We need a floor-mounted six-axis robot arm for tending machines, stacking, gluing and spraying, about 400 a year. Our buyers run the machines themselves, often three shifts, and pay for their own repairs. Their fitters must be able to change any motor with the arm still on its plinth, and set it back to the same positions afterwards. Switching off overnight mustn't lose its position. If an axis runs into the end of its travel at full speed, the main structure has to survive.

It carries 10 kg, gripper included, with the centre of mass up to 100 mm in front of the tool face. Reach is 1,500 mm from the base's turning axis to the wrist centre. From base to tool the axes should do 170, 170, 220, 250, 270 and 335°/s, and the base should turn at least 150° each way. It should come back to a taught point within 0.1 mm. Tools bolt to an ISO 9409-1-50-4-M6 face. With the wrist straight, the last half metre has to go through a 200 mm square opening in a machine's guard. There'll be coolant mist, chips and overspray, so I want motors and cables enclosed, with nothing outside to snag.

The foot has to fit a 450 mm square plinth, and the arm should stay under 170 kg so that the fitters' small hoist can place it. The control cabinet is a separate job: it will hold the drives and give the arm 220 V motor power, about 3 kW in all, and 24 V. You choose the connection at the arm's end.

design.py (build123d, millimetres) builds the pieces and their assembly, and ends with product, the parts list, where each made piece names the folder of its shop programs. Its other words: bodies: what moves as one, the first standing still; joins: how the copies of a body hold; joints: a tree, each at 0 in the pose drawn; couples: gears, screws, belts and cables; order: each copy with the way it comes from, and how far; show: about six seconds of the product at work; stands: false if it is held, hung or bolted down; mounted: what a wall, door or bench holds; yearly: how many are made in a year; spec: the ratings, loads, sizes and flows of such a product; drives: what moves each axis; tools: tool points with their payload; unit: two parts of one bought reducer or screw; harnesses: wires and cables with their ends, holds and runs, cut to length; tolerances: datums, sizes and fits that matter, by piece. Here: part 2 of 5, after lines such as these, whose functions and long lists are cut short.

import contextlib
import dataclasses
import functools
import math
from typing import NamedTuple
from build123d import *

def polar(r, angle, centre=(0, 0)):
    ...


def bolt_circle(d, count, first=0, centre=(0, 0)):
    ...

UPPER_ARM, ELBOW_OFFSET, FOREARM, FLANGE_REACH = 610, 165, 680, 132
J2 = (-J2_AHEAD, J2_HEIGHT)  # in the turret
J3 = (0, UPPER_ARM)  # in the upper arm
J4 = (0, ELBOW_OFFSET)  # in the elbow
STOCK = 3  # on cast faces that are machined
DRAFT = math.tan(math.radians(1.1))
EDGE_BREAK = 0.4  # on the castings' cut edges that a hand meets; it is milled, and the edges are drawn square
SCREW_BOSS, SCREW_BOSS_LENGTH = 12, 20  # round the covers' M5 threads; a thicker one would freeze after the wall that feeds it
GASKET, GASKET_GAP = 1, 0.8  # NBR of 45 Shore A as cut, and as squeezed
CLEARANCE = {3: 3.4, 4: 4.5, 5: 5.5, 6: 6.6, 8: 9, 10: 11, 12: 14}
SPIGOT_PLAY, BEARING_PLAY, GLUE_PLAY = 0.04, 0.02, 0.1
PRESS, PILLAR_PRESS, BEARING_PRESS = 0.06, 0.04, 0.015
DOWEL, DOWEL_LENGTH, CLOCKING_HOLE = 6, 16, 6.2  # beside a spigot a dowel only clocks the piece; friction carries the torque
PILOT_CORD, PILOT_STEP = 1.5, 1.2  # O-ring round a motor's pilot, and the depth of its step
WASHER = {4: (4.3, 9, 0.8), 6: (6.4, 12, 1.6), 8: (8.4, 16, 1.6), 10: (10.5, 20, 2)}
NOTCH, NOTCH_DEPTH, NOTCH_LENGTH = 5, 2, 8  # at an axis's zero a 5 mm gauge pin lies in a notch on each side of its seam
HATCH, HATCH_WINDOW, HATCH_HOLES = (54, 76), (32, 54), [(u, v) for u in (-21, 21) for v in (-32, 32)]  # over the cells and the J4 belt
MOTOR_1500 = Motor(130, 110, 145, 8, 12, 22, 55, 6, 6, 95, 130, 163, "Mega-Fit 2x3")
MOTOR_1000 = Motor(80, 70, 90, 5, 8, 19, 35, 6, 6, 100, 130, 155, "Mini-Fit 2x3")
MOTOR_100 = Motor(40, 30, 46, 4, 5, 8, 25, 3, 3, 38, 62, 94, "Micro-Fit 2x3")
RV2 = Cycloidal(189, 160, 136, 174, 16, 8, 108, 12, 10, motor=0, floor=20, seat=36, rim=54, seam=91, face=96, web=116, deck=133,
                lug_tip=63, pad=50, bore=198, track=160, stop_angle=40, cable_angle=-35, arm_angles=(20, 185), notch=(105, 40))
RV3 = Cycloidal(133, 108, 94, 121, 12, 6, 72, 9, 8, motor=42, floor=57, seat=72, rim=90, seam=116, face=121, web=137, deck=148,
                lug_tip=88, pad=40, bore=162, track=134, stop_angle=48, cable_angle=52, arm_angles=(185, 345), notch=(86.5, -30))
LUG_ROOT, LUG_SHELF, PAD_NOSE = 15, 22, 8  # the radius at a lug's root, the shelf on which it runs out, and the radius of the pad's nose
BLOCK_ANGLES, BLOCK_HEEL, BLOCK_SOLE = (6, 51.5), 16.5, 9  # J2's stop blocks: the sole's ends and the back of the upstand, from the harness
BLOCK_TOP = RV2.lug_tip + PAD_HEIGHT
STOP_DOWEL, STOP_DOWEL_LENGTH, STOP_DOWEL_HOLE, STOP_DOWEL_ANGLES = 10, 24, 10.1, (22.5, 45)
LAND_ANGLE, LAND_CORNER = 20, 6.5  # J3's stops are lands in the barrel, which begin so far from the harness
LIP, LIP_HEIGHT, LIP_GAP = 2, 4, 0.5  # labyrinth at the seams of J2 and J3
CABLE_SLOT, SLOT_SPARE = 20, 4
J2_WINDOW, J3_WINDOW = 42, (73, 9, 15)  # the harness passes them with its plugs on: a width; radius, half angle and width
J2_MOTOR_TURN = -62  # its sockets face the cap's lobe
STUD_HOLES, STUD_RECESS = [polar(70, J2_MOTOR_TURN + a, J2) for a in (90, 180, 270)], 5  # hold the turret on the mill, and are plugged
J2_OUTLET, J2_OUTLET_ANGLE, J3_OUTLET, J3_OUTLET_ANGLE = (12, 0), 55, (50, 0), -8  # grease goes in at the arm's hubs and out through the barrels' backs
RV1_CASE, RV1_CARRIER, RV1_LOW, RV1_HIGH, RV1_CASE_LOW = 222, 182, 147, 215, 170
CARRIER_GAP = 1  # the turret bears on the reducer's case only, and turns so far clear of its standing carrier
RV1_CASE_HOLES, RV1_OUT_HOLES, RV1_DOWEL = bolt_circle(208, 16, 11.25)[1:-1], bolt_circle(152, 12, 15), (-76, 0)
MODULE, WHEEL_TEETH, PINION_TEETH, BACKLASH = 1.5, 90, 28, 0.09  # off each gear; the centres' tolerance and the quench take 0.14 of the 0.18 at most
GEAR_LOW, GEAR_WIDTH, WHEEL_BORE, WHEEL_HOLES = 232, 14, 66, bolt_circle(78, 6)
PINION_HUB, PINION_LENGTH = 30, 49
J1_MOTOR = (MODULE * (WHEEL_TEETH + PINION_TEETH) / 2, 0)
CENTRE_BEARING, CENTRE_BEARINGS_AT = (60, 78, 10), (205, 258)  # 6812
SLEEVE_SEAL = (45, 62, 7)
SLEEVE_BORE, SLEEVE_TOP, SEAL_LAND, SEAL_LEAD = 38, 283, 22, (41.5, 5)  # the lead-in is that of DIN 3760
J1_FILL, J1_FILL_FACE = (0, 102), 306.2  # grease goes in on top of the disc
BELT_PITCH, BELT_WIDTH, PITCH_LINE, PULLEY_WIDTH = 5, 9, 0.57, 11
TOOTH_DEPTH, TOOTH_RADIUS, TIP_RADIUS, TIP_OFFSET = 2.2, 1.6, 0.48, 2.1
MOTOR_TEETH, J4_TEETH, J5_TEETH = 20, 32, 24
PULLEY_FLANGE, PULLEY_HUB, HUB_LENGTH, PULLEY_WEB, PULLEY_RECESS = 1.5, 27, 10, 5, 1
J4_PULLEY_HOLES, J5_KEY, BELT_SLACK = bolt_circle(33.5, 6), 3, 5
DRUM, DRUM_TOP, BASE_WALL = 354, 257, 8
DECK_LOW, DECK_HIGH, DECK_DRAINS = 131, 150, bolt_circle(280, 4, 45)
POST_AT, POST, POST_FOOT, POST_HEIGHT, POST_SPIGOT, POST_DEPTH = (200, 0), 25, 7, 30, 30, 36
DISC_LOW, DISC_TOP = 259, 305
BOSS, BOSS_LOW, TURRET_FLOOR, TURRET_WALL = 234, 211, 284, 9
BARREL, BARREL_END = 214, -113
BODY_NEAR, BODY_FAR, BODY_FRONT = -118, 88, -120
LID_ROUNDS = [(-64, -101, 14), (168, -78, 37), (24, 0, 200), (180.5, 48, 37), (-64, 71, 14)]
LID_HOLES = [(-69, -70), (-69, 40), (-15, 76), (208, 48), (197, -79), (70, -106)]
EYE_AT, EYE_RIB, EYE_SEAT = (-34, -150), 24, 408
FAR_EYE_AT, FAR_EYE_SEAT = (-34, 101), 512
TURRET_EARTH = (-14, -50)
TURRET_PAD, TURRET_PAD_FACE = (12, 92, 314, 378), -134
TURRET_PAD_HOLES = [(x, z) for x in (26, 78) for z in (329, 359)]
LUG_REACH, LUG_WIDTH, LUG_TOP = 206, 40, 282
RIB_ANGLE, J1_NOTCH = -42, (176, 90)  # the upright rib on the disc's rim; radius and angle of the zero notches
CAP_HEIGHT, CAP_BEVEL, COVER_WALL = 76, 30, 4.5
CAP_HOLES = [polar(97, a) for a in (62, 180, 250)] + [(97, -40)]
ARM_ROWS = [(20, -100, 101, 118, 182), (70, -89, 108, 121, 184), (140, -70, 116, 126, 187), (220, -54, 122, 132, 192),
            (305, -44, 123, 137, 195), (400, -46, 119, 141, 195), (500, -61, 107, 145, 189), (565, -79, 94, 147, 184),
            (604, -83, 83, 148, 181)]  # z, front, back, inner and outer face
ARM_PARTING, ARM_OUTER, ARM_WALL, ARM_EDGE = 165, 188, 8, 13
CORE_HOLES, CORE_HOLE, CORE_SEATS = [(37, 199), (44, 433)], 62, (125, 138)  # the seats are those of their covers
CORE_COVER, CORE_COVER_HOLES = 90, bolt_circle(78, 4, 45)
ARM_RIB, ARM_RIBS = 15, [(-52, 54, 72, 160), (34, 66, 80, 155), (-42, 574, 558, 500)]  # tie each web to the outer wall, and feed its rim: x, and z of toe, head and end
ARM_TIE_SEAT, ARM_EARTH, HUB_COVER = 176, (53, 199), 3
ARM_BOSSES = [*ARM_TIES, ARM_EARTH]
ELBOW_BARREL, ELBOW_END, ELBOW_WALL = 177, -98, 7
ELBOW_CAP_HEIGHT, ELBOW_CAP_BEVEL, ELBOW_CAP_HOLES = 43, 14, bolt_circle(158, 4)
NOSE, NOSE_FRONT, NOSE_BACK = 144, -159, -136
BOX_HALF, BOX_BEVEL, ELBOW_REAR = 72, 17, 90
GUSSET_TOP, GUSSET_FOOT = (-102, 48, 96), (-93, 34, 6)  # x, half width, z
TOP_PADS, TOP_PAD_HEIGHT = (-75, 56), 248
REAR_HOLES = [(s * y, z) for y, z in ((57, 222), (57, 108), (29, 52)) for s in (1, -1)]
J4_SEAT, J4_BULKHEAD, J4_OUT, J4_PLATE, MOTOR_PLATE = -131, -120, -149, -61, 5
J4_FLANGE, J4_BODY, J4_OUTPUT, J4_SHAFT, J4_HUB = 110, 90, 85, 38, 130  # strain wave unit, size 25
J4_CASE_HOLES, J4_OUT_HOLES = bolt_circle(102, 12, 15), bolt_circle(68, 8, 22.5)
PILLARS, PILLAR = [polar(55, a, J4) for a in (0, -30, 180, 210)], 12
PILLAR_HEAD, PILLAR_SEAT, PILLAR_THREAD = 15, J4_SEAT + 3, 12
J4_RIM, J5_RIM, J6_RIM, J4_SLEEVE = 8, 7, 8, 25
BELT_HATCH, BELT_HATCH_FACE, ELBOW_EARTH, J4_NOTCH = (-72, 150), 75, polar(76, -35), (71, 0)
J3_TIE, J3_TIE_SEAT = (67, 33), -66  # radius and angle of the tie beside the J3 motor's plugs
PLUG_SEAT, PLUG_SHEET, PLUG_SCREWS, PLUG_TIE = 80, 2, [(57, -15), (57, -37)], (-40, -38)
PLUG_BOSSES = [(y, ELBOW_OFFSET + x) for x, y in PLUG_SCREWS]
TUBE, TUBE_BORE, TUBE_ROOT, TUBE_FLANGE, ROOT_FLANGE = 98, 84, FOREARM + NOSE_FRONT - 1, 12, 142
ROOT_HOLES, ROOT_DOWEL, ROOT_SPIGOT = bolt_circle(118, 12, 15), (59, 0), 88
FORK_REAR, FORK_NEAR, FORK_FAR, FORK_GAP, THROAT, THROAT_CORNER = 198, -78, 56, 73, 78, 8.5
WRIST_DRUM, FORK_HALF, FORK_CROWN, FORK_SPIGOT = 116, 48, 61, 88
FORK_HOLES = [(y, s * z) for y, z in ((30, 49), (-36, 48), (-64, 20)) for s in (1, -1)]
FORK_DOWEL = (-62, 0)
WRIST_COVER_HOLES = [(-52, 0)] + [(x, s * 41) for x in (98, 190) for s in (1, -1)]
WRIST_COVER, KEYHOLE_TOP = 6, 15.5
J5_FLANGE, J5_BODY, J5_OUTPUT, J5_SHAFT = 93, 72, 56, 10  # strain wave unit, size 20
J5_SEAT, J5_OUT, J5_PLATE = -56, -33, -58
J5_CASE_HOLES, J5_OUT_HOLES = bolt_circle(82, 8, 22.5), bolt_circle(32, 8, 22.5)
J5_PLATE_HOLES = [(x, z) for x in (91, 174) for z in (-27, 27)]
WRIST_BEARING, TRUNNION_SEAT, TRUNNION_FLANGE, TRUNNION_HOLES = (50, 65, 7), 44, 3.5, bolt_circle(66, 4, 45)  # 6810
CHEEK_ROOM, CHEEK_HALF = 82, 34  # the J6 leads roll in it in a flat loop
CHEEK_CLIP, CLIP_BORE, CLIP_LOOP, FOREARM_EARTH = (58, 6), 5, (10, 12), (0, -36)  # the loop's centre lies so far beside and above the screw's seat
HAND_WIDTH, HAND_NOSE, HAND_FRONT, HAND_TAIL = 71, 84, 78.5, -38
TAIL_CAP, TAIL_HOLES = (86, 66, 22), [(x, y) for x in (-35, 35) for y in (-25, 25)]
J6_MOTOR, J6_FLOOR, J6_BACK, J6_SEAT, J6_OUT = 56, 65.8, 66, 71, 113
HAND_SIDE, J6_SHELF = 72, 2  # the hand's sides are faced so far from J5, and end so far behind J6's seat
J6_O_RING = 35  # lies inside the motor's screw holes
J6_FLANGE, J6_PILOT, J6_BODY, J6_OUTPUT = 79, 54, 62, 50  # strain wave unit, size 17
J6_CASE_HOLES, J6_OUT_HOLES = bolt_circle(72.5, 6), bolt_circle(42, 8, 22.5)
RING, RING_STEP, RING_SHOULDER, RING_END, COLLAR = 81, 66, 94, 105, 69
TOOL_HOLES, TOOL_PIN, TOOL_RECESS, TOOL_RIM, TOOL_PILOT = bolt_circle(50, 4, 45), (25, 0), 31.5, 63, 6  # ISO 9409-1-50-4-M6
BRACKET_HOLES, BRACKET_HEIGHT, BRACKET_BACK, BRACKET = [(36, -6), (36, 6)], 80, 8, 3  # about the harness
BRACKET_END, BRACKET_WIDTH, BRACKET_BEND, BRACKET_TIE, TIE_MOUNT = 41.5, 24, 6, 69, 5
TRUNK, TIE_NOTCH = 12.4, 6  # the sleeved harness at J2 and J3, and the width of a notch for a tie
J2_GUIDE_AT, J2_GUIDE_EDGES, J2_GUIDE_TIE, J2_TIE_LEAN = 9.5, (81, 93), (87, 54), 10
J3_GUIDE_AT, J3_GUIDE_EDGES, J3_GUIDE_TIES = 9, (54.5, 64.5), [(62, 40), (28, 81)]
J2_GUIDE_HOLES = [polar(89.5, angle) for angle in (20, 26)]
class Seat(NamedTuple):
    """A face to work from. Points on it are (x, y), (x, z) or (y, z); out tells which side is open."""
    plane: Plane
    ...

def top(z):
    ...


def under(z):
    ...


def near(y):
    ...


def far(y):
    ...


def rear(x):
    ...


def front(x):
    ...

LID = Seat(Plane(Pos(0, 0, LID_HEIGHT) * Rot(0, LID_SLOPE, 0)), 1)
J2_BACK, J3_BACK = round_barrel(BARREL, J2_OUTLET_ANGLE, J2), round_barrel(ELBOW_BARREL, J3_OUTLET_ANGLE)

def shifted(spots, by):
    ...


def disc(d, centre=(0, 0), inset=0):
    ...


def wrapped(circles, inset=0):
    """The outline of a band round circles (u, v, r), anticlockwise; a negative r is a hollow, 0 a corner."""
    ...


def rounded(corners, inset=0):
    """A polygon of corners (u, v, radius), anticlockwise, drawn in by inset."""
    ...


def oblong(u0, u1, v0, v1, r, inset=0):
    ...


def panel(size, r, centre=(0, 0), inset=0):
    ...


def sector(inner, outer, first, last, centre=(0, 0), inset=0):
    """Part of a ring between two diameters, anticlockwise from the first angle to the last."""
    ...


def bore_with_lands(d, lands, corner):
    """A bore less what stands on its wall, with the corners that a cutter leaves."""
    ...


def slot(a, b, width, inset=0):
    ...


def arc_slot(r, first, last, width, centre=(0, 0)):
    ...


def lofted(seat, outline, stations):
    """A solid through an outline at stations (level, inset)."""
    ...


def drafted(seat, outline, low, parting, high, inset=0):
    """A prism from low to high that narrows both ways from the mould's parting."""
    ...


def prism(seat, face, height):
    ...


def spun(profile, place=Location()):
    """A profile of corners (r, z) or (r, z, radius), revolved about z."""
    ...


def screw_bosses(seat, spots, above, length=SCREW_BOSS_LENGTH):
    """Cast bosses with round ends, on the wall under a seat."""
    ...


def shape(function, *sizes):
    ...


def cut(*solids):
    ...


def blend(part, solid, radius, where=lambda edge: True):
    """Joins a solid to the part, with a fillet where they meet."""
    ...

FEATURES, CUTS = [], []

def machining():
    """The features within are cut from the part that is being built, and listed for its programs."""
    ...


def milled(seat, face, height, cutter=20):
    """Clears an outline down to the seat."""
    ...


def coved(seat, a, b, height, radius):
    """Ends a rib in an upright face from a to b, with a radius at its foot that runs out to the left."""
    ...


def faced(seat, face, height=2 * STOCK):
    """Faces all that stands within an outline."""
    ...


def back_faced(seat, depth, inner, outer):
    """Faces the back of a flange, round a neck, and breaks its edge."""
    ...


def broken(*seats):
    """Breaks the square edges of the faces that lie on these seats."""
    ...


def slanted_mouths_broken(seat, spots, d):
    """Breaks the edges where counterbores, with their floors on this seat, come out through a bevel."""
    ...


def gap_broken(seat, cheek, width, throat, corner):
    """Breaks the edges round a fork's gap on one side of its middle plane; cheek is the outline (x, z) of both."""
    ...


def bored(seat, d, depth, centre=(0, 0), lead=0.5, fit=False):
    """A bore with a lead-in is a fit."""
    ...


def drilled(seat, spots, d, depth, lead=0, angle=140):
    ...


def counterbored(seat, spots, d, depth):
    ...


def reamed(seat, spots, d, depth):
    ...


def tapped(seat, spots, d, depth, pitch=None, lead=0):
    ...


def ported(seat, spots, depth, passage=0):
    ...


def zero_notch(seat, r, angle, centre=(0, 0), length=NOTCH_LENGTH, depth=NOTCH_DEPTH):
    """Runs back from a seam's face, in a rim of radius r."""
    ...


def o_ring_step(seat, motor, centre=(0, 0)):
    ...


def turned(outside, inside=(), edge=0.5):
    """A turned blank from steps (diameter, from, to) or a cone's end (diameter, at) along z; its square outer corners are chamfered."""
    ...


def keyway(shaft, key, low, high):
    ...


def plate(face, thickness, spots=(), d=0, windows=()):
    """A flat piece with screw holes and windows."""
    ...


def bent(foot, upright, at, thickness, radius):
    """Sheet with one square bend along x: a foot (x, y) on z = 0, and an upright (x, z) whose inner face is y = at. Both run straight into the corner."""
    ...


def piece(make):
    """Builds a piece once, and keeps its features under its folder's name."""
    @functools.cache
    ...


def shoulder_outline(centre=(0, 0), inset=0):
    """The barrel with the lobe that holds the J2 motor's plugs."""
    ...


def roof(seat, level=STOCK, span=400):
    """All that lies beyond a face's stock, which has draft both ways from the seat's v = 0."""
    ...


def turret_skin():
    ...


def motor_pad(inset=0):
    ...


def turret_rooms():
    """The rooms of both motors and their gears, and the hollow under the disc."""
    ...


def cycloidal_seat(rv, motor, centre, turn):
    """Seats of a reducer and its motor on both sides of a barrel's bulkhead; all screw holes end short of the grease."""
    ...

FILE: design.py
@piece
def make_turret():
    with BuildPart() as part:
        add(turret_skin())
        cut(*turret_rooms())
        with machining():
            faced(under(BOSS_LOW), disc(BOSS + 10))
            milled(under(DISC_LOW), disc(2 * LUG_REACH + 10) - disc(DRUM - 40), STOCK + 1)
            zero_notch(under(DISC_LOW), *J1_NOTCH)
            bored(under(BOSS_LOW), RV1_CASE, RV1_HIGH - BOSS_LOW)
            bored(under(RV1_HIGH), RV1_CARRIER + 2 * CARRIER_GAP, CARRIER_GAP, lead=0)
            bored(under(RV1_HIGH + CARRIER_GAP), 148, 40 - CARRIER_GAP)
            bored(under(RV1_HIGH + 40), CENTRE_BEARING[1], CENTRE_BEARINGS_AT[1] + CENTRE_BEARING[2] + 0.3 - RV1_HIGH - 40)
            bored(under(CENTRE_BEARINGS_AT[1] + CENTRE_BEARING[2] + 0.3), 71, 1.7, lead=0)
            bored(under(CENTRE_BEARINGS_AT[1] + 12), SLEEVE_SEAL[1], SLEEVE_SEAL[2])
            bored(under(CENTRE_BEARINGS_AT[1] + 19), SLEEVE_SEAL[0] + 3, 11, lead=0)
            tapped(under(RV1_HIGH), RV1_CASE_HOLES, 8, 18)
            drilled(far(RV2.floor + 8), STUD_HOLES, 13, 8 + STUD_RECESS, angle=118)
            ported(far(RV2.floor - STUD_RECESS), STUD_HOLES, 22)
            faced(far(RV2.seam), disc(BARREL + 6, J2))
            milled(near(BARREL_END), shoulder_outline(J2, -1), 68)
            bored(far(RV2.seam), RV2.bore, RV2.seam - RV2.seat, J2, lead=0)
            cycloidal_seat(RV2, MOTOR_1500, J2, J2_MOTOR_TURN)
            ported(J2_BACK, [J2_OUTLET], 12, (BARREL - MOTOR_1500.pilot) / 2 + 1)
            tapped(near(BARREL_END), shifted(CAP_HOLES, J2), 5, 12)
            milled(near(TURRET_PAD_FACE), oblong(*TURRET_PAD, 7, -3), STOCK, 16)
            tapped(near(TURRET_PAD_FACE), TURRET_PAD_HOLES, 8, 12, lead=EDGE_BREAK)
            milled(top(TURRET_FLOOR), motor_pad(-1.5), STOCK + 1)
            o_ring_step(top(TURRET_FLOOR), MOTOR_1500, J1_MOTOR)
            bored(top(TURRET_FLOOR - PILOT_STEP), MOTOR_1500.pilot, 7 - PILOT_STEP, J1_MOTOR, lead=0.3)
            bored(top(TURRET_FLOOR - 7), 50, 58, J1_MOTOR, lead=0)
            tapped(top(TURRET_FLOOR), MOTOR_1500.holes(J1_MOTOR), 8, 16)
            tapped(top(TURRET_FLOOR), [(y, x) for x, y in BRACKET_HOLES] + [TURRET_EARTH], 4, 10)
            ported(top(J1_FILL_FACE), [J1_FILL], 12, 42)
            for at, level in ((EYE_AT, EYE_SEAT), (FAR_EYE_AT, FAR_EYE_SEAT)):
                milled(top(level), disc(EYE_RIB + 5, at), 7, 16)
                tapped(top(level), [at], 10, 20)
            milled(LID, oblong(-82, 240, -135, BODY_FAR + 1, 11), 18)
            tapped(LID, LID_HOLES, 5, 12)
            broken(under(BOSS_LOW), under(DISC_LOW), far(RV2.seam), near(BARREL_END), near(TURRET_PAD_FACE), top(EYE_SEAT), top(FAR_EYE_SEAT), LID)
    return part.part


# ================================================================ cast caps and covers: the seat is z = 0
@dataclasses.dataclass(eq=False)
class Cover:
    outline: object
    height: float
    bevel: float
    holes: list
    seat: float  # of the screws' heads
    notch: float  # radius round a screw; 0 for a counterbore
    screw: int = 5


def notch_outline(cover, spot, inset=0):
    """A recess round a screw, which opens toward the nearest edge."""
    rim = cover.outline().outer_wire()
    way = (rim.closest_points(Vector(spot))[0] - Vector(spot)).normalized()
    return wrapped([(*spot, cover.notch or 4), (spot[0] + 25 * way.X, spot[1] + 25 * way.Y, 2 * (cover.notch or 4))], inset)


@functools.cache
def cover_casting(cover):
    """The outside and the hollow of a cover."""
    shoulder = cover.height - cover.bevel
    notches = lambda stations: [lofted(top, shape(notch_outline, cover, spot), stations) for spot in cover.holes]
    with BuildPart() as skin:
        add(lofted(top, cover.outline, [(-STOCK, 0), (shoulder, (shoulder + STOCK) * DRAFT), (cover.height, cover.bevel)]))
        fillet(skin.edges().group_by(Axis.Z)[-1], 3)
        if cover.notch:
            cut(*notches([(cover.seat + 2, 0), (cover.height, -1.5 * cover.height * DRAFT)]))
    with BuildPart() as room:
        crown = cover.height - COVER_WALL
        add(lofted(top, cover.outline, [(-STOCK, COVER_WALL), (min(shoulder, crown) - 2, COVER_WALL + shoulder * DRAFT), (crown, cover.bevel + 3.5)]))
        cut(*notches([(-STOCK, -COVER_WALL), (cover.height, -COVER_WALL - 2 * cover.height * DRAFT)]))
    return skin.part, room.part


def machined_cover(cover):
    skin, room = cover_casting(cover)
    with BuildPart() as part:
        add(skin)
        cut(room)
        with machining():
            faced(under(0), cover.outline(inset=-2))
            drilled(under(0), cover.holes, CLEARANCE[cover.screw], cover.seat + 2)
            rise = 2.5 if cover.notch else cover.height - cover.seat
            counterbored(top(cover.seat + rise), cover.holes, 2 * cover.screw, rise)
            broken(under(0))
            if not cover.notch:
                slanted_mouths_broken(top(cover.seat), cover.holes, 2 * cover.screw)
    return part.part


def cover_gasket(cover):
    with BuildSketch() as window:
        add(cover.outline(inset=7))
        with Locations(*cover.holes):
            Circle(7, mode=Mode.SUBTRACT)
    return plate(cover.outline(inset=1), GASKET, cover.holes, CLEARANCE[cover.screw], [window.face()])


def elbow_section(inset=0):
    """The elbow box with the neck below it, seen from behind."""
    low, high = ELBOW_OFFSET - BOX_HALF, ELBOW_OFFSET + BOX_HALF
    side = [(39.5, 41, 6), (47.5, low + 1, 3), (BOX_HALF - BOX_BEVEL + 2, low + 2, 5), (BOX_HALF, low + BOX_BEVEL, 5), (BOX_HALF, high - BOX_BEVEL, 5), (BOX_HALF - BOX_BEVEL, high - 1, 5)]
    return rounded(side + [(-y, z, r) for y, z, r in side[::-1]], inset)


SHOULDER_CAP = Cover(lambda inset=0: shoulder_outline(inset=inset + 2), CAP_HEIGHT, CAP_BEVEL, CAP_HOLES, 6, 7)
TURRET_COVER = Cover(shape(wrapped, LID_ROUNDS), 19, 7, LID_HOLES, 10, 0)
ELBOW_CAP = Cover(shape(disc, ELBOW_BARREL - 3), ELBOW_CAP_HEIGHT, ELBOW_CAP_BEVEL, ELBOW_CAP_HOLES, 6, 5.5)
ELBOW_COVER = Cover(lambda inset=0: elbow_section(inset + 2), 19, 7, REAR_HOLES, 6, 5.5)
TAIL_COVER = Cover(shape(oblong, -TAIL_CAP[0] / 2, TAIL_CAP[0] / 2, -TAIL_CAP[1] / 2, TAIL_CAP[1] / 2, 5.5), TAIL_CAP[2], 2.5, TAIL_HOLES, 12, 0, 4)


@piece
def make_shoulder_cap():
    return machined_cover(SHOULDER_CAP)


@piece
def make_turret_cover():
    return machined_cover(TURRET_COVER)


@piece
def make_elbow_cap():
    return machined_cover(ELBOW_CAP)


@piece
def make_tail_cap():
    return machined_cover(TAIL_COVER)


@piece
def make_elbow_cover():
    return machined_cover(ELBOW_COVER)


# ================================================================ upper arm
HUBS = [(RV2, (0, 0), BARREL, 90), (RV3, J3, ELBOW_BARREL - 2, 270)]  # reducer, centre, diameter, the beam's direction


def arm_beam(inset=0):
    sections = []
    for z, x0, x1, y0, y1 in ARM_ROWS:
        lean0, lean1 = (2 * DRAFT * abs(y - ARM_PARTING) for y in (y0, y1))
        corners = [(x0 + lean0, y0, ARM_EDGE), (x1 - lean0, y0, ARM_EDGE), (x1, ARM_PARTING, 0), (x1 - lean1, y1, ARM_EDGE), (x0 + lean1, y1, ARM_EDGE), (x0, ARM_PARTING, 0)]
        sections.append(top(z).lay(rounded(corners, inset)).outer_wire())
    return Solid.make_loft(sections)


def hub_cover_holes(d, centre=(0, 0)):
    return bolt_circle(d - 28, 6, 0, centre)


def lug_span(rv, beam, longer=0):
    (first, last), more = rv.lug_ends(), math.degrees(2 * longer / rv.track)
    return beam + first - more, beam + last + more


def lug_outline(rv, centre, beam, longer, inset=0):
    """The stop lug, which runs between the reducer and the barrel's wall."""
    return sector(rv.track + 2, rv.bore - 2, *lug_span(rv, beam, longer), centre, inset)


def lug_shelf(rv, beam, d):
    """Joins the lug to the lip, at the lip's level."""
    return sector(rv.track - 10, d, *lug_span(rv, beam, LUG_SHELF))


@functools.cache
def upper_arm_skin():
    with BuildPart() as part:
        add(arm_beam())
        for rv, centre, d, beam in HUBS:
            low, high = rv.lip() - STOCK, ARM_OUTER + STOCK
            profile = [(0, low), (d / 2 - (ARM_PARTING - low) * DRAFT, low), (d / 2, ARM_PARTING), (d / 2 - (high - ARM_PARTING) * DRAFT, high, 6), (0, high)]
            blend(part, spun(profile, far(0).place(centre, turn=beam + 180)), 15, lambda e: e.center().Y < ARM_PARTING - 5 and e.length > 60)
            add(drafted(near, shape(lug_outline, rv, centre, beam, STOCK + 1), rv.lug_tip - STOCK, low, low, -STOCK))
        for centre, seat in zip(CORE_HOLES, CORE_SEATS):
            add(drafted(near, shape(disc, CORE_COVER + 4, centre), seat - STOCK, ARM_PARTING, seat + 15))
    return part.part


@functools.cache
def upper_arm_rooms():
    with BuildPart() as room:
        add(arm_beam(ARM_WALL))
        for rv, centre, d, beam in HUBS:
            cut(prism(far(ARM_OUTER - 13), disc(d - 8, centre), 20))
            inner = d / 2 - ARM_WALL
            profile = [(0, rv.deck + STOCK), (inner - 1, rv.deck + STOCK, 4), (inner, ARM_OUTER - 20, 4), (d / 2 - 21, ARM_OUTER - 12, 4), (d / 2 - 21, ARM_OUTER + 9), (0, ARM_OUTER + 9)]
            add(spun(profile, far(0).place(centre, turn=beam + 180)))
        for centre, seat in zip(CORE_HOLES, CORE_SEATS):
            add(prism(far(seat - STOCK - 1), disc(CORE_HOLE, centre), 25))
        for spot in ARM_BOSSES:
            cut(spun([(0, -2), (10, -2, 2), (14, 16), (0, 16)], far(ARM_TIE_SEAT).place(spot)))
        for x, toe, head, end in ARM_RIBS:
            deck = (RV2 if toe < end else RV3).deck + STOCK
            side = [(110, toe, 0), (deck, toe, 0), (deck + 14, head, 20), (200, head, 0), (200, end, 0), (110, end, 0)]
            cut(prism(rear(x - ARM_RIB / 2), rounded(side if toe < end else side[::-1]), ARM_RIB))
    return room.part,


@piece
def make_upper_arm():
    with BuildPart() as part:
        add(upper_arm_skin())
        cut(*upper_arm_rooms())
        with machining():
            for rv, centre, d, beam in HUBS:
                faced(far(ARM_OUTER), disc(d - 4, centre))
                milled(far(rv.deck), disc(rv.carrier + 2, centre), STOCK + 1)
                counterbored(far(rv.deck), rv.out_holes(centre), WASHER[rv.out_screw][1] + 1, rv.deck - rv.web)
                tapped(far(ARM_OUTER), hub_cover_holes(d, centre), 4, 9)
                milled(near(rv.lug_tip), lug_outline(rv, centre, beam, STOCK + 1, -12), STOCK)
                milled(near(rv.lip()), disc(d + 36, centre) - lug_outline(rv, centre, beam, LUG_ROOT), rv.lip() - rv.lug_tip)
                for angle, side in zip(lug_span(rv, beam), (-1, 1)):
                    coved(near(rv.lip()), *[polar(r, angle, centre) for r in (rv.track / 2 - 3, rv.bore / 2)][::side], rv.lip() - rv.lug_tip, LUG_ROOT)
                milled(near(rv.seam + 1), disc(d + 36, centre) - disc(rv.bore + 2 * LIP, centre), LIP_HEIGHT)
                milled(near(rv.seam + 1), Pos(*centre) * bore_with_lands(rv.bore, lug_shelf(rv, beam, d), 8.5), LIP_HEIGHT, 16)
                bored(near(rv.seam + 1), rv.carrier, rv.face - rv.seam - 1, centre)
                first, last = rv.slot_ends()
                milled(near(rv.deck + 8), arc_slot(rv.slot_radius(), beam + first, beam + last, CABLE_SLOT, centre), rv.deck + 7 - rv.seam, 16)
                zero_notch(near(rv.seam + 1), *rv.notch, centre)
                drilled(near(rv.face), rv.out_holes(centre), CLEARANCE[rv.out_screw], rv.web - rv.face + 1)
                reamed(near(rv.face), [rv.dowel(centre)], CLOCKING_HOLE, 9)
                ported(far(rv.deck), [centre], 12, rv.deck - rv.face + 1)
            for spot in ARM_BOSSES:
                milled(near(ARM_TIE_SEAT), disc(26, spot), STOCK, 16)
            tapped(near(ARM_TIE_SEAT), ARM_BOSSES, 4, 9)
            for centre, seat in zip(CORE_HOLES, CORE_SEATS):
                faced(near(seat), disc(CORE_COVER + 8, centre))
                tapped(near(seat), shifted(CORE_COVER_HOLES, centre), 4, 8)
            broken(far(ARM_OUTER), near(RV2.seam + 1), near(RV3.seam + 1), *(near(seat) for seat in CORE_SEATS))
    return part.part


# ================================================================ elbow
def box_section(inset=0):
    low, high, flat = ELBOW_OFFSET - BOX_HALF, ELBOW_OFFSET + BOX_HALF, BOX_HALF - BOX_BEVEL
    side = [(flat, low + 0.6, 5), (BOX_HALF + 0.5, low + BOX_BEVEL, 5), (BOX_HALF + 0.5, high - BOX_BEVEL, 5), (flat, high - 0.6, 5)]
    return rounded([(0, low - 0.6, 0), *side, (0, high + 0.6, 0)] + [(-y, z, r) for y, z, r in side[::-1]], inset)


def elbow_neck(inset=0):
    """The gusset between the barrel and the box."""
    (x1, w1, z1), (x0, w0, z0) = GUSSET_TOP, GUSSET_FOOT
    sections = []
    for t in (0, 1.2):
        x, w, z = x0 + t * (x1 - x0), w0 + t * (w1 - w0), z0 + t * (z1 - z0)
        sections.append(top(z).lay(rounded([(x - 1, 0, 0), (x, -w, 4), (120, -w, 0), (120, w, 0), (x, w, 4)], inset)).outer_wire())
    chin = [(40, 0, 0), (130, 0, 0), (130, 40 + inset, 0), (40, 40 + inset, 0)]
    return Solid.make_loft(sections, ruled=True) - lofted(near, shape(rounded, chin), [(-60, -1.5), (0, 0), (60, -1.5)])


def across(seat):
    """The same face, with u and v changed over."""
    return Seat(Plane(seat.plane.origin, seat.plane.y_dir, seat.plane.z_dir), seat.out)


@functools.cache
def elbow_housing_skin():
    axis = rear(0).place(J4, turn=-90)
    with BuildPart() as part:
        add(prism(rear(NOSE_BACK), box_section(), 260))
        add(spun([(0, NOSE_BACK), (NOSE / 2 - 1, NOSE_BACK), (NOSE / 2 + 28, NOSE_BACK + 44), (NOSE / 2 + 28, 130), (0, 130)], axis), mode=Mode.INTERSECT)
        add(spun([(0, NOSE_FRONT - 4), (NOSE / 2, NOSE_FRONT - 2.5), (NOSE / 2, NOSE_BACK - 1), (NOSE / 2 - 4, NOSE_BACK + 3), (0, NOSE_BACK + 3)], axis))
        add(elbow_neck())
        cut(roof(across(rear(ELBOW_REAR)), STOCK + 1))
        blend(part, drafted(near, shape(disc, ELBOW_BARREL), ELBOW_END - STOCK, 0, RV3.seam + STOCK), 4, lambda e: e.center().X < 30)
        for x in TOP_PADS:
            pad = wrapped([(x, -23, 10.5), (x, 0, 11.5), (x, 23, 10.5), (x, 0, 11.5)])
            add(prism(top(ELBOW_OFFSET + BOX_HALF - 3), pad, 20) - roof(top(TOP_PAD_HEIGHT), 2.5))
            fillet(part.edges(Select.NEW), 5)
        add(lofted(far, shape(panel, HATCH, 6, BELT_HATCH), [(BOX_HALF - 2, -1), (BELT_HATCH_FACE + STOCK, 0)]))
    return part.part


def elbow_lands(inset=0):
    """J3's stops, on both sides of the harness."""
    spans = [sorted(RV3.cable_angle + side * angle for angle in (LAND_ANGLE, RV3.stop_angle)) for side in (1, -1)]
    return [sector(RV3.track, ELBOW_BARREL, *span, inset=inset) for span in spans]


@functools.cache
def elbow_housing_rooms():
    axis = rear(0).place(J4, turn=-90)
    with BuildPart() as room:
        add(prism(rear(J4_BULKHEAD), box_section(ELBOW_WALL), 240))
        add(spun([(0, J4_BULKHEAD), (NOSE / 2, J4_BULKHEAD), (NOSE / 2 + 28, J4_BULKHEAD + 44), (NOSE / 2 + 28, 130), (0, 130)], axis), mode=Mode.INTERSECT)
        add(elbow_neck(ELBOW_WALL) - prism(under(GUSSET_FOOT[2] + ELBOW_WALL), disc(400), 40))
        cut(*screw_bosses(rear(ELBOW_REAR), REAR_HOLES, 40))
        cut(*(prism(front(PLUG_SEAT + STOCK), slot((y, z), (y, z + 10), 11), 18) for y, z in PLUG_BOSSES))
        add(spun([(0, NOSE_FRONT - 5), (63, NOSE_FRONT - 5), (62, J4_SEAT - STOCK, 4), (42, J4_SEAT - STOCK, 4), (42, J4_BULKHEAD + 5), (0, J4_BULKHEAD + 5)], axis))
        inner = ELBOW_BARREL / 2 - ELBOW_WALL - 1
        with BuildPart():
            add(spun([(0, ELBOW_END - STOCK), (inner - 1, ELBOW_END - STOCK), (inner, RV3.motor - STOCK, 5), (0, RV3.motor - STOCK)], far(0).place(turn=225)))
            add(spun([(0, RV3.floor + STOCK), (51, RV3.floor + STOCK, 4), (51, RV3.seat + STOCK, 4), (77, RV3.seat + STOCK, 4), (78, RV3.seam + STOCK), (0, RV3.seam + STOCK)],
                     far(0).place(turn=225)))
            # three of the cap's bosses run on to the bulkhead, which feeds them; the upper one ends short of the neck's opening
            back, upper, *others = ELBOW_CAP_HOLES
            cut(*screw_bosses(near(ELBOW_END), [back, *others], 9, RV3.floor - ELBOW_END), *screw_bosses(near(ELBOW_END), [upper], 9))
            cut(spun([(0, -30), (5, -18), (5, 9), (0, 9)], near(ELBOW_END).place(ELBOW_EARTH)))
            cut(prism(far(J3_TIE_SEAT - STOCK), slot(polar(*J3_TIE), polar(inner + 3, J3_TIE[1]), SCREW_BOSS), 17))
            cut(*(prism(far(RV3.seat), land, 60) for land in elbow_lands(-STOCK)))
        r, half, width = J3_WINDOW
        add(prism(far(RV3.motor - 10), arc_slot(r, RV3.cable_angle - half, RV3.cable_angle + half, width), RV3.rim - RV3.motor))
    return room.part,


@piece
def make_elbow_housing():
    with BuildPart() as part:
        add(elbow_housing_skin())
        cut(*elbow_housing_rooms())
        with machining():
            faced(near(ELBOW_END), disc(ELBOW_BARREL + 4))
            tapped(near(ELBOW_END), ELBOW_CAP_HOLES, 5, 12)
            tapped(near(ELBOW_END), [ELBOW_EARTH], 4, 10)
            milled(near(J3_TIE_SEAT), disc(22, polar(*J3_TIE)), STOCK + 1, 16)
            tapped(near(J3_TIE_SEAT), [polar(*J3_TIE)], 4, 9)
            faced(far(RV3.seam), disc(ELBOW_BARREL + 4))
            milled(far(RV3.seat), bore_with_lands(RV3.bore, elbow_lands(), LAND_CORNER), RV3.seam - RV3.seat, 12)
            cycloidal_seat(RV3, MOTOR_1000, (0, 0), 0)
            ported(J3_BACK, [J3_OUTLET], 12, (ELBOW_BARREL - MOTOR_1000.pilot) / 2 + 1)
            milled(far(BELT_HATCH_FACE), panel(HATCH, 6, BELT_HATCH, -5), STOCK, 12)
            milled(far(BOX_HALF - ELBOW_WALL - 1), panel(HATCH_WINDOW, 6.5, BELT_HATCH), 11, 12)
            tapped(far(BELT_HATCH_FACE), shifted(HATCH_HOLES, BELT_HATCH), 4, 11)
            faced(front(NOSE_FRONT), disc(NOSE + 4, J4))
            zero_notch(front(NOSE_FRONT), *J4_NOTCH, J4)
            bored(front(NOSE_FRONT), J4_HUB + 1, J4_SEAT - NOSE_FRONT, J4)
            bored(front(J4_SEAT), J4_BODY, J4_BULKHEAD - J4_SEAT + 1, J4)
            tapped(front(J4_SEAT), shifted(J4_CASE_HOLES, J4), 4, 13)
            counterbored(front(J4_SEAT), PILLARS, PILLAR_HEAD + 1, PILLAR_SEAT - J4_SEAT)
            reamed(front(PILLAR_SEAT), PILLARS, PILLAR, J4_BULKHEAD - PILLAR_SEAT + 1)
            faced(rear(ELBOW_REAR), oblong(-80, 80, 30, 245, 5))
            tapped(rear(ELBOW_REAR), REAR_HOLES, 5, 12)
            for y, z in PLUG_BOSSES:
                milled(rear(PLUG_SEAT), oblong(y - 11, y + 11, z - 10, z + 7, 5.5), STOCK + 1, 10)
            tapped(rear(PLUG_SEAT), PLUG_BOSSES, 4, 9)
            faced(top(TOP_PAD_HEIGHT), oblong(-95, 75, -40, 40, 5))
            tapped(top(TOP_PAD_HEIGHT), [(x, y) for x in TOP_PADS for y in (-22, 22)], 6, 11, lead=EDGE_BREAK)
            broken(near(ELBOW_END), far(RV3.seam), far(BELT_HATCH_FACE), front(NOSE_FRONT), rear(ELBOW_REAR), top(TOP_PAD_HEIGHT))
    return part.part


# ================================================================ forearm tube
def tube_flange_outline(inset=0):
    middle = (FORK_NEAR + FORK_FAR) / 2
    half = [(FORK_FAR + 6, FORK_HALF + 1, 22), (middle, FORK_CROWN + 3, 160), (FORK_NEAR - 4, FORK_HALF + 1, 22)]
    return rounded([*half, (FORK_NEAR - 9, 0, 200), *[(y, -z, r) for y, z, r in half[::-1]], (FORK_FAR + 8, 0, 200)], inset)


@functools.cache
def forearm_tube_skin():
    back = FORK_REAR + TUBE_FLANGE
    with BuildPart() as part:
        add(prism(rear(FORK_REAR - 12), tube_flange_outline(), 30))
        cut(roof(front(FORK_REAR), 7), roof(rear(back), 3))
        root = TUBE_ROOT - TUBE_FLANGE
        add(spun([(0, back), (TUBE / 2 + 4, back), (TUBE / 2 + 4, back + 4), (TUBE / 2, back + 10, 6), (TUBE / 2, root - 10, 6), (TUBE / 2 + 5, root - 4),
                  (ROOT_FLANGE / 2, root - 2), (ROOT_FLANGE / 2, TUBE_ROOT + 5), (0, TUBE_ROOT + 5)], rear(0).place()))
        cut(roof(rear(TUBE_ROOT), 3.8))
    return part.part


@functools.cache
def forearm_tube_rooms():
    return spun([(0, FORK_REAR - 8), (29, FORK_REAR - 8), (29, FORK_REAR + 12, 5), (TUBE_BORE / 2, FORK_REAR + 26, 8), (TUBE_BORE / 2, TUBE_ROOT + 5), (0, TUBE_ROOT + 5)], rear(0).place()),


@piece
def make_forearm_tube():
    with BuildPart() as part:
        add(forearm_tube_skin())
        cut(*forearm_tube_rooms())
        with machining():
            faced(rear(TUBE_ROOT), disc(ROOT_FLANGE + 4))
            back_faced(rear(TUBE_ROOT), TUBE_FLANGE, TUBE + 8, ROOT_FLANGE + 4)
            bored(rear(TUBE_ROOT), ROOT_SPIGOT, 5)
            zero_notch(rear(TUBE_ROOT), *J4_NOTCH)
            drilled(rear(TUBE_ROOT), ROOT_HOLES, CLEARANCE[6], TUBE_FLANGE + 1)
            reamed(rear(TUBE_ROOT), [ROOT_DOWEL], CLOCKING_HOLE, 8.5)
            faced(front(FORK_REAR - 4), disc(200))
            milled(front(FORK_REAR), disc(210) - disc(FORK_SPIGOT - SPIGOT_PLAY), 4)
            back_faced(front(FORK_REAR), TUBE_FLANGE, TUBE + 6.4, 196)
            drilled(front(FORK_REAR), FORK_HOLES, CLEARANCE[6], TUBE_FLANGE + 1)
            reamed(front(FORK_REAR), [FORK_DOWEL], CLOCKING_HOLE, 8.5)
            tapped(front(FORK_REAR - 4), [(-y, z) for y, z in BRACKET_HOLES] + [FOREARM_EARTH], 4, 10)
            broken(rear(TUBE_ROOT), front(FORK_REAR - 4), front(FORK_REAR))
    return part.part


# ================================================================ wrist
def keyhole(r, half, end, blend_radius, corner, inset=0):
    """A round head with a straight tail."""
    x = math.sqrt((r + blend_radius + 0.05) ** 2 - (half + blend_radius) ** 2)
    tail = [(x, -half - blend_radius, -blend_radius), (end - corner, corner - half, corner)]
    return wrapped([(0, 0, r), *tail, *[(u, -v, s) for u, v, s in tail[::-1]]], inset)


def wrist_outline(inset=0):
    return keyhole(WRIST_DRUM / 2, FORK_HALF, FORK_REAR - 1, 25, 3, inset)


def fork_section(x, crown):
    y0, y1 = FORK_NEAR - 6, FORK_FAR + 6
    arcs = [Edge.make_three_point_arc((x, y0, s * 45), (x, (y0 + y1) / 2, s * crown), (x, y1, s * 45)) for s in (1, -1)]
    return Wire([arcs[0], Edge.make_line((x, y1, 45), (x, y1, -45)), arcs[1], Edge.make_line((x, y0, -45), (x, y0, 45))])


@functools.cache
def wrist_fork_skin():
    with BuildPart() as part:
        add(prism(far(FORK_NEAR - 5), keyhole(WRIST_DRUM / 2, FORK_HALF, FORK_REAR + 12, 25, 3), FORK_FAR - FORK_NEAR + 10))
        add(Solid.make_loft([fork_section(x, crown) for x, crown in ((85, 46), (115, 50), (145, 56), (175, FORK_CROWN - 1), (205, FORK_CROWN))]))
        cut(roof(near(FORK_NEAR), 3.5), roof(far(FORK_FAR), 3.5), roof(rear(FORK_REAR), 3.5))
        gap = shape(oblong, -90, THROAT, -FORK_GAP / 2, FORK_GAP / 2, 11)
        cut(lofted(top, gap, [(-70, 1.5), (0, 3.5), (70, 1.5)]))
    return part.part


@functools.cache
def wrist_fork_rooms():
    """The J5 motor's room, and the bores of the cheeks."""
    with BuildPart() as room:
        add(prism(far(J5_PLATE + 11), oblong(THROAT + 7, FORK_REAR - 16, -41, 41, 8), 86))
        fillet(room.edges().filter_by(Plane.XZ), 4)
        add(prism(far(FORK_NEAR - 5), oblong(97, 166, -33, 33, 5), 50))
        add(prism(far(30), oblong(THROAT + 9, FORK_REAR - 18, -CHEEK_HALF, CHEEK_HALF, 8), FORK_FAR - 25))
        add(prism(rear(FORK_REAR - 25), disc(64), 30))
    cheeks = spun([(0, FORK_NEAR - 5), (44, FORK_NEAR - 5), (44, J5_SEAT - STOCK, 4), (33, J5_SEAT - STOCK, 4), (33, -28), (22, -20), (22, FORK_FAR + 5), (0, FORK_FAR + 5)], far(0).place())
    return room.part, cheeks

@piece
def make_wrist_fork():
    with BuildPart() as part:
        add(wrist_fork_skin())
        cut(*wrist_fork_rooms())
        with machining():
            faced(near(FORK_NEAR), oblong(-65, 210, -65, 65, 5))
            bored(near(FORK_NEAR), J5_FLANGE + 1, J5_SEAT - FORK_NEAR, lead=0)
            bored(near(J5_SEAT), J5_BODY, 24)
            bored(near(FORK_GAP / 2 - 5), WRIST_BEARING[0] + 4, 14, lead=0, fit=True)
            milled(near(-68), oblong(20, 100, -26, 26, 9), 10, 16)
            milled(near(J5_PLATE), oblong(80, 184, -36, 36, 6.5), J5_PLATE - FORK_NEAR, 12)
            tapped(near(J5_SEAT), J5_CASE_HOLES, 5, 11)
            tapped(near(J5_PLATE), J5_PLATE_HOLES, 4, 13)
            tapped(near(FORK_NEAR), WRIST_COVER_HOLES, 4, 9)
            faced(far(FORK_FAR), oblong(-65, 210, -65, 65, 5))
            milled(far(TRUNNION_SEAT), keyhole(CHEEK_ROOM / 2, CHEEK_HALF, 110, 40, 9), FORK_FAR - TRUNNION_SEAT, 16)
            tapped(far(TRUNNION_SEAT), TRUNNION_HOLES + [CHEEK_CLIP], 4, 13)
            tapped(far(FORK_FAR), WRIST_COVER_HOLES, 4, 9)
            faced(rear(FORK_REAR), oblong(-90, 70, -70, 70, 5))
            bored(rear(FORK_REAR), FORK_SPIGOT, 12)
            bored(rear(FORK_REAR - 12), 76, 6, lead=0)
            tapped(rear(FORK_REAR), FORK_HOLES, 6, 17)
            reamed(rear(FORK_REAR), [FORK_DOWEL], DOWEL, 8)
            for seat in (top(-1), under(1)):
                milled(seat, oblong(-85, THROAT, -FORK_GAP / 2, FORK_GAP / 2, THROAT_CORNER), WRIST_DRUM / 2 + 2, 16)
            milled(under(NOTCH_DEPTH - WRIST_DRUM / 2), slot((0, FORK_GAP / 2 - 2), (0, FORK_GAP / 2 + NOTCH_LENGTH), NOTCH), NOTCH_DEPTH + 1, 4)
            broken(near(FORK_NEAR), far(FORK_FAR), rear(FORK_REAR))
            for seat in (top(0), under(0)):
                gap_broken(seat, wrist_outline, FORK_GAP, THROAT, THROAT_CORNER)
    return part.part


def wrist_cover_casting():
    with BuildPart() as part:
        add(lofted(top, wrist_outline, [(-STOCK, 0), (WRIST_COVER - 1.5, 0.3), (WRIST_COVER, 1.8)]))
        raised = [(WRIST_COVER - 0.5, keyhole(44, 32, 174, 12, 5)), (KEYHOLE_TOP, keyhole(35, 23, 156, 21, 4))]
        add(Solid.make_loft([top(z).lay(face).outer_wire() for z, face in raised], ruled=True))
        fillet(part.edges().group_by(Axis.Z)[-1], 5)
    hollow = [(-STOCK, keyhole(41, 28, 160, 15, 8)), (KEYHOLE_TOP - 3.8, keyhole(32, 20.5, 153, 22, 8))]
    return part.part, Solid.make_loft([top(z).lay(face).outer_wire() for z, face in hollow], ruled=True)


@piece
def make_wrist_cover():
    skin, room = wrist_cover_casting()
    with BuildPart() as part:
        add(skin)
        cut(room)
        with machining():
            faced(under(0), wrist_outline(-2))
            drilled(under(0), WRIST_COVER_HOLES, CLEARANCE[4], WRIST_COVER + 1)
            drilled(top(WRIST_COVER), WRIST_COVER_HOLES, CLEARANCE[4], 3, lead=2.25)
            broken(under(0))
    return part.part


@functools.cache
def tilting_housing_skin():
    half = HAND_WIDTH / 2
    with BuildPart() as part:
        add(prism(far(-half - 5), Rot(0, 0, -90) * disc(WRIST_DRUM), HAND_WIDTH + 10))
        cut(roof(across(near(-half)), 3.5), roof(across(far(half)), 3.5))
        add(spun([(0, 20), (half - 2, 20), (HAND_NOSE / 2, 36), (HAND_NOSE / 2, HAND_FRONT + 5), (0, HAND_FRONT + 5)]))
        cut(roof(across(under(HAND_TAIL)), 3.5), roof(across(top(HAND_FRONT))))
    return part.part


@functools.cache
def tilting_housing_rooms():
    with BuildPart() as room:
        add(lofted(top, shape(oblong, -29, 29, -24.5, 26, 10), [(HAND_TAIL - 5, 0), (32, 0), (36, 4.5), (J6_MOTOR - STOCK, 4.5)]))
        add(prism(top(40), disc(MOTOR_100.pilot - 5), HAND_FRONT - 36))
    return room.part,


@piece
def make_tilting_housing():
    half, side = HAND_WIDTH / 2, oblong(-HAND_SIDE, HAND_SIDE, -HAND_SIDE, J6_SEAT - J6_SHELF, 40)
    with BuildPart() as part:
        add(tilting_housing_skin())
        cut(*tilting_housing_rooms())
        with machining():
            milled(near(-half), side, 8)
            bored(near(-half), J5_OUTPUT, half + J5_OUT)
            drilled(near(J5_OUT), J5_OUT_HOLES, CLEARANCE[5], 10)
            milled(far(half), side, 8)
            zero_notch(far(half), WRIST_DRUM / 2, 180)
            bored(far(half), WRIST_BEARING[1], WRIST_BEARING[2] + 1)
            bored(far(half - 8), 58, 4, lead=0)
            milled(far(J5_OUT + 7), disc(45), 4)
            faced(under(HAND_TAIL), oblong(-50, 50, -42, 42, 5))
            milled(under(J6_MOTOR), oblong(-23.5, 23.5, -23.5, 23.5, 10.5), 25)
            o_ring_step(under(J6_MOTOR), MOTOR_100)
            tapped(under(HAND_TAIL), TAIL_HOLES, 4, 10)
            faced(top(HAND_FRONT), disc(HAND_NOSE + 4))
            bored(top(HAND_FRONT), J6_FLANGE + 0.4, HAND_FRONT - J6_SEAT, lead=0)
            bored(top(J6_SEAT), J6_PILOT, J6_SEAT - J6_FLOOR)
            bored(top(J6_FLOOR), J6_O_RING + 2 * PILOT_CORD, J6_FLOOR - J6_BACK + PILOT_STEP, lead=0)
            bored(top(J6_BACK - PILOT_STEP), MOTOR_100.pilot, 13, lead=0, fit=True)
            tapped(top(J6_SEAT), J6_CASE_HOLES, 3, 9)
            tapped(top(J6_FLOOR), MOTOR_100.holes(), 4, 12)
            broken(near(-half), far(half), under(HAND_TAIL), top(HAND_FRONT))
    return part.part


# ================================================================ turned, milled and cut pieces
def gear_outline(teeth):
    """Involute teeth of 20 degrees, the first on +x."""
    pitch = MODULE * teeth / 2
    base, root, tip = pitch * math.cos(math.radians(20)), pitch - 1.25 * MODULE, pitch + MODULE + 0.1
    involute = lambda r: math.tan(a := math.acos(min(base / r, 1))) - a
    half = lambda r: math.degrees((math.pi * MODULE / 2 - BACKLASH) / (2 * pitch) + involute(pitch) - involute(r))
    edges, start = [], max(base, root + 0.3)
    for k in range(teeth):
        at = lambda r, side, tooth=k: polar(r, 360 * tooth / teeth + side * half(r))
        edges += [Edge.make_line(at(root, -1), at(start, -1)), Edge.make_three_point_arc(at(start, -1), at(pitch, -1), at(tip, -1)),
                  Edge.make_line(at(tip, -1), at(tip, 1)), Edge.make_three_point_arc(at(tip, 1), at(pitch, 1), at(start, 1)),
                  Edge.make_line(at(start, 1), at(root, 1)), Edge.make_line(at(root, 1), at(root, -1, k + 1))]
    return Face(Wire(edges))


@piece
def make_j1_wheel():
    with BuildPart() as part:
        turned([(MODULE * (WHEEL_TEETH + 2), 0, GEAR_WIDTH)], [(WHEEL_BORE, 0, GEAR_WIDTH)])
        add(prism(top(0), gear_outline(WHEEL_TEETH), GEAR_WIDTH), mode=Mode.INTERSECT)
        with machining():
            drilled(top(GEAR_WIDTH), WHEEL_HOLES, CLEARANCE[5], GEAR_WIDTH + 1)
    return part.part


@piece
def make_j1_pinion():
    with BuildPart() as part:
        turned([(34, 0, PINION_HUB), (MODULE * (PINION_TEETH + 2), PINION_HUB, PINION_LENGTH)], [(MOTOR_1500.shaft, 0, PINION_LENGTH)])
        add(prism(top(0), gear_outline(PINION_TEETH), PINION_LENGTH), mode=Mode.INTERSECT)
        keyway(MOTOR_1500.shaft, MOTOR_1500.key, 0, PINION_LENGTH)
    return part.part


@piece
def make_j1_sleeve():
    """Its upper end, hardened and ground, is the lip seal's running face."""
    deck, length, (tip, lead) = RV1_LOW - DECK_LOW, SLEEVE_TOP - DECK_LOW, SEAL_LEAD
    with BuildPart() as part:
        turned([(SLEEVE_SEAL[0] + PRESS, 0, deck), (48, deck, length - SEAL_LAND), (SLEEVE_SEAL[0], length - SEAL_LAND, length - lead), (tip, length)], [(SLEEVE_BORE, 0, length)], 0.8)
    return part.part


@piece
def make_j4_sleeve():
    with BuildPart() as part:
        turned([(J4_SLEEVE + PRESS, 0, 15), (26, 15, 97)], [(20, 0, 97)], 0.8)
    return part.part


@piece
def make_stop_post():
    """Pressed into the base down to the bore's floor; the screw in its top only keeps the buffer on."""
    with BuildPart() as part:
        turned([(POST_SPIGOT + PILLAR_PRESS, -POST_DEPTH, POST_FOOT), (POST, POST_FOOT, POST_HEIGHT)], edge=0.8)
        with machining():
            tapped(top(POST_HEIGHT), [(0, 0)], 6, 12)
    return part.part


@piece
def make_j4_pillar():
    """Pressed through the elbow's bulkhead up to its head, which the J4 reducer's flange covers."""
    seat, length = J4_BULKHEAD - PILLAR_SEAT, J4_PLATE - PILLAR_SEAT
    with BuildPart() as part:
        turned([(PILLAR_HEAD, J4_SEAT - PILLAR_SEAT + 0.2, 0), (PILLAR + PILLAR_PRESS, 0, seat), (PILLAR - 1, seat, length)], edge=0.3)
        with machining():
            tapped(top(length), [(0, 0)], 6, PILLAR_THREAD)
    return part.part


def from_block(outline, height):
    """A prism whose outline is milled out of a block."""
    add(prism(top(0), outline, height))
    FEATURES.append(dict(kind="profile", seat=top(-0.5), face=outline, height=height + 0.5, cutter=16))


def tie_notch(floor, angle):
    """Keeps a tie in its place, and below the edge; it opens toward the angle."""
    return Pos(*floor) * Rot(0, 0, angle) * oblong(0, 6, -TIE_NOTCH / 2, TIE_NOTCH / 2, 1)


@piece
def make_j2_cable_guide():
    """Stands on the forward stop block; the harness is tied to its side where it leaves the upper arm's slot, and leans into its bend."""
    (inner, outer), bend = J2_GUIDE_EDGES, J2_GUIDE_AT + BRACKET_BEND + 1
    foot = sector(RV2.track + 2, RV2.bore - 2, 0, 29) - oblong(0, 2 * outer, -1, bend, 0) + oblong(inner, outer, J2_GUIDE_AT, bend + 1, 0)
    notches = [tie_notch(polar(4.5, angle, J2_GUIDE_TIE), angle) for angle in (J2_TIE_LEAN, J2_TIE_LEAN + 180)]
    upright = oblong(inner, outer, 0, J2_GUIDE_TIE[1] + 8, 2) - notches
    return bent(foot - [disc(CLEARANCE[4], spot) for spot in J2_GUIDE_HOLES], upright, J2_GUIDE_AT, BRACKET, BRACKET_BEND)


@piece
def make_j3_cable_guide():
    """Stands on the reducer's flange and reaches over the upper arm's web. The harness is tied to it before and after its square bend,
    so that only the flat loop in the arm moves."""
    (inner, outer), (low, high), pitch = J3_GUIDE_EDGES, J3_GUIDE_TIES, 360 / RV3.case_count
    bend, half = J3_GUIDE_AT + BRACKET_BEND + 1, (outer - inner) / 2
    with BuildSketch() as foot:
        add(arc_slot(RV3.case_circle / 2, 0, 2 * pitch, 11.5))
        add(oblong(0, 2 * outer, -outer, bend, 0), mode=Mode.SUBTRACT)
        add(oblong(inner, outer, J3_GUIDE_AT, bend, 0))
        with Locations(*(polar(RV3.case_circle / 2, k * pitch) for k in (1, 2))):
            Circle(CLEARANCE[RV3.case_screw] / 2, mode=Mode.SUBTRACT)
    tip, level = high[0] - 6, high[1]
    upright = rounded([(inner, 0, 0), (outer, 0, 0), (outer, level + half, 28), (tip, level + half, 2), (tip, level - half, 2), (inner, level - half, 14)])
    return bent(foot.face(), upright - [tie_notch((inner + 1.5, low[1]), 180), tie_notch((high[0], level - half + 2), 270)], J3_GUIDE_AT, BRACKET, BRACKET_BEND)


def stop_dowels(side):
    return [polar(RV2.case_circle / 2, side * angle) for angle in STOP_DOWEL_ANGLES]


def stop_block(side, guide_holes=()):
    """Two dowels in the reducer's flange, one each side of the pad's face, take the blow; two of the flange's screws hold the block down."""
    span = lambda *angles: sorted(side * angle for angle in angles)
    height, pitch = BLOCK_TOP - RV2.rim, 360 / RV2.case_count
    with BuildPart() as part:
        from_block(sector(RV2.track + 1, RV2.bore - 1, *span(*BLOCK_ANGLES)), height)
        with machining():
            for ends in ((0, BLOCK_HEEL), (RV2.stop_angle, BLOCK_ANGLES[1] + 5)):
                step = sector(RV2.track - 36, RV2.bore + 36, *span(*ends))
                milled(top(BLOCK_SOLE), step.fillet_2d(8.5, step.vertices()), height - BLOCK_SOLE, 16)
            for level, angle in ((BLOCK_SOLE, pitch / 2), (height, 1.5 * pitch)):
                drilled(top(level), [polar(RV2.case_circle / 2, side * angle)], CLEARANCE[RV2.case_screw], level + 1)
            reamed(under(0), stop_dowels(side), STOP_DOWEL_HOLE, BLOCK_SOLE + 1)
            if guide_holes:
                tapped(top(height), guide_holes, 4, 9)
    return part.part


@piece
def make_j2_back_stop_block():
    return stop_block(-1)


@piece
def make_j2_forward_stop_block():
    return stop_block(1, J2_GUIDE_HOLES)


def pulley_diameter(teeth):
    return round(teeth * BELT_PITCH / math.pi - 2 * PITCH_LINE, 2)


def groove_rounds(d):
    """An HTD 5M groove on +x: the centres of its root and of the tip on its +y side."""
    return (d / 2 - TOOTH_DEPTH + TOOTH_RADIUS, 0), (math.sqrt((d / 2 - TIP_RADIUS + 0.02) ** 2 - TIP_OFFSET ** 2), TIP_OFFSET)


def toothed(teeth, bore, hub=()):
    """A pulley with its teeth from z = 0 up, and flange and hub below; bore and hub are steps."""
    d = pulley_diameter(teeth)
    root, (x, y) = groove_rounds(d)
    turned([*hub, (round(d + 5), -PULLEY_FLANGE, 0), (d, 0, PULLEY_WIDTH)], bore, 0.3)
    FEATURES.append(dict(kind="teeth", seat=top(0), count=teeth, outside=d, width=PULLEY_WIDTH))
    flank = [(x, -y, -TIP_RADIUS), (x + TIP_RADIUS, -y - 0.2, 0), (x + 2, -y - 0.2, 0)]
    groove = prism(top(0), wrapped([(*root, TOOTH_RADIUS), *flank, *[(u, -v, r) for u, v, r in flank[::-1]]]), PULLEY_WIDTH)
    cut(*(Rot(0, 0, 360 * k / teeth) * groove for k in range(teeth)))


@piece
def make_j4_pulley():
    """Centred on the reducer's hollow shaft, and screwed to its end."""
    web = PULLEY_WIDTH - PULLEY_WEB
    with BuildPart() as part:
        toothed(J4_TEETH, [(J4_SHAFT, -PULLEY_FLANGE, web), (28, web, PULLEY_WIDTH)])
        with machining():
            drilled(top(PULLEY_WIDTH), J4_PULLEY_HOLES, CLEARANCE[3], PULLEY_WEB + 1)
    return part.part


@piece
def make_j4_hub():
    """Between the J4 output and the tube's flange, which seats on z = 0."""
    back = J4_OUT - NOSE_FRONT + 1
    with BuildPart() as part:
        turned([(ROOT_SPIGOT - SPIGOT_PLAY, -4, 0), (J4_HUB, 0, back + 2)], [(J4_SLEEVE, -4, back), (J4_OUTPUT, back, back + 2)])
        with machining():
            drilled(under(-4), J4_OUT_HOLES, CLEARANCE[5], back + 5)
            tapped(under(0), ROOT_HOLES, 6, back + 4)
            reamed(under(0), [ROOT_DOWEL], DOWEL, DOWEL_LENGTH / 2)
    return part.part


@piece
def make_j5_trunnion():
    """Hollow stub that slides into the support bearing, which a wave washer holds against its shoulder; its flange seats on z = 0."""
    bore, _, width = WRIST_BEARING
    shoulder = HAND_WIDTH / 2 - TRUNNION_SEAT
    with BuildPart() as part:
        turned([(bore - BEARING_PLAY, shoulder - width, shoulder), (bore + 4 - SPIGOT_PLAY, shoulder, 0), (80, 0, TRUNNION_FLANGE)], [(40, shoulder - width, TRUNNION_FLANGE)], 0.8)
        with machining():
            drilled(top(TRUNNION_FLANGE), TRUNNION_HOLES, CLEARANCE[4], TRUNNION_FLANGE + 1, lead=2.25)
    return part.part


@piece
def make_nose_ring():
    low = J6_SEAT + J6_RIM
    with BuildPart() as part:
        turned([(RING, low, RING_SHOULDER), (RING_STEP, RING_SHOULDER, RING_END)], [(J6_BODY + 0.2, low, RING_END)], 0.6)
        with machining():
            counterbored(top(RING_SHOULDER), J6_CASE_HOLES, 6, 5)
            drilled(top(RING_SHOULDER - 5), J6_CASE_HOLES, CLEARANCE[3], 11)
    return part.part


@piece
def make_flange_collar():
    """Bonded on the J6 reducer, whose bearing a press would pinch, with its notch on the far side; its narrow gap to the flange keeps dirt from the output seal."""
    with BuildPart() as part:
        end = FLANGE_REACH - TOOL_PILOT
        turned([(COLLAR, RING_END, end)], [(J6_BODY + GLUE_PLAY, RING_END, J6_OUT - 3), (TOOL_RIM + 0.8, J6_OUT - 3, end)], 0.8)
        with machining():
            zero_notch(top(end), COLLAR / 2, 90, length=4, depth=5)
    return part.part
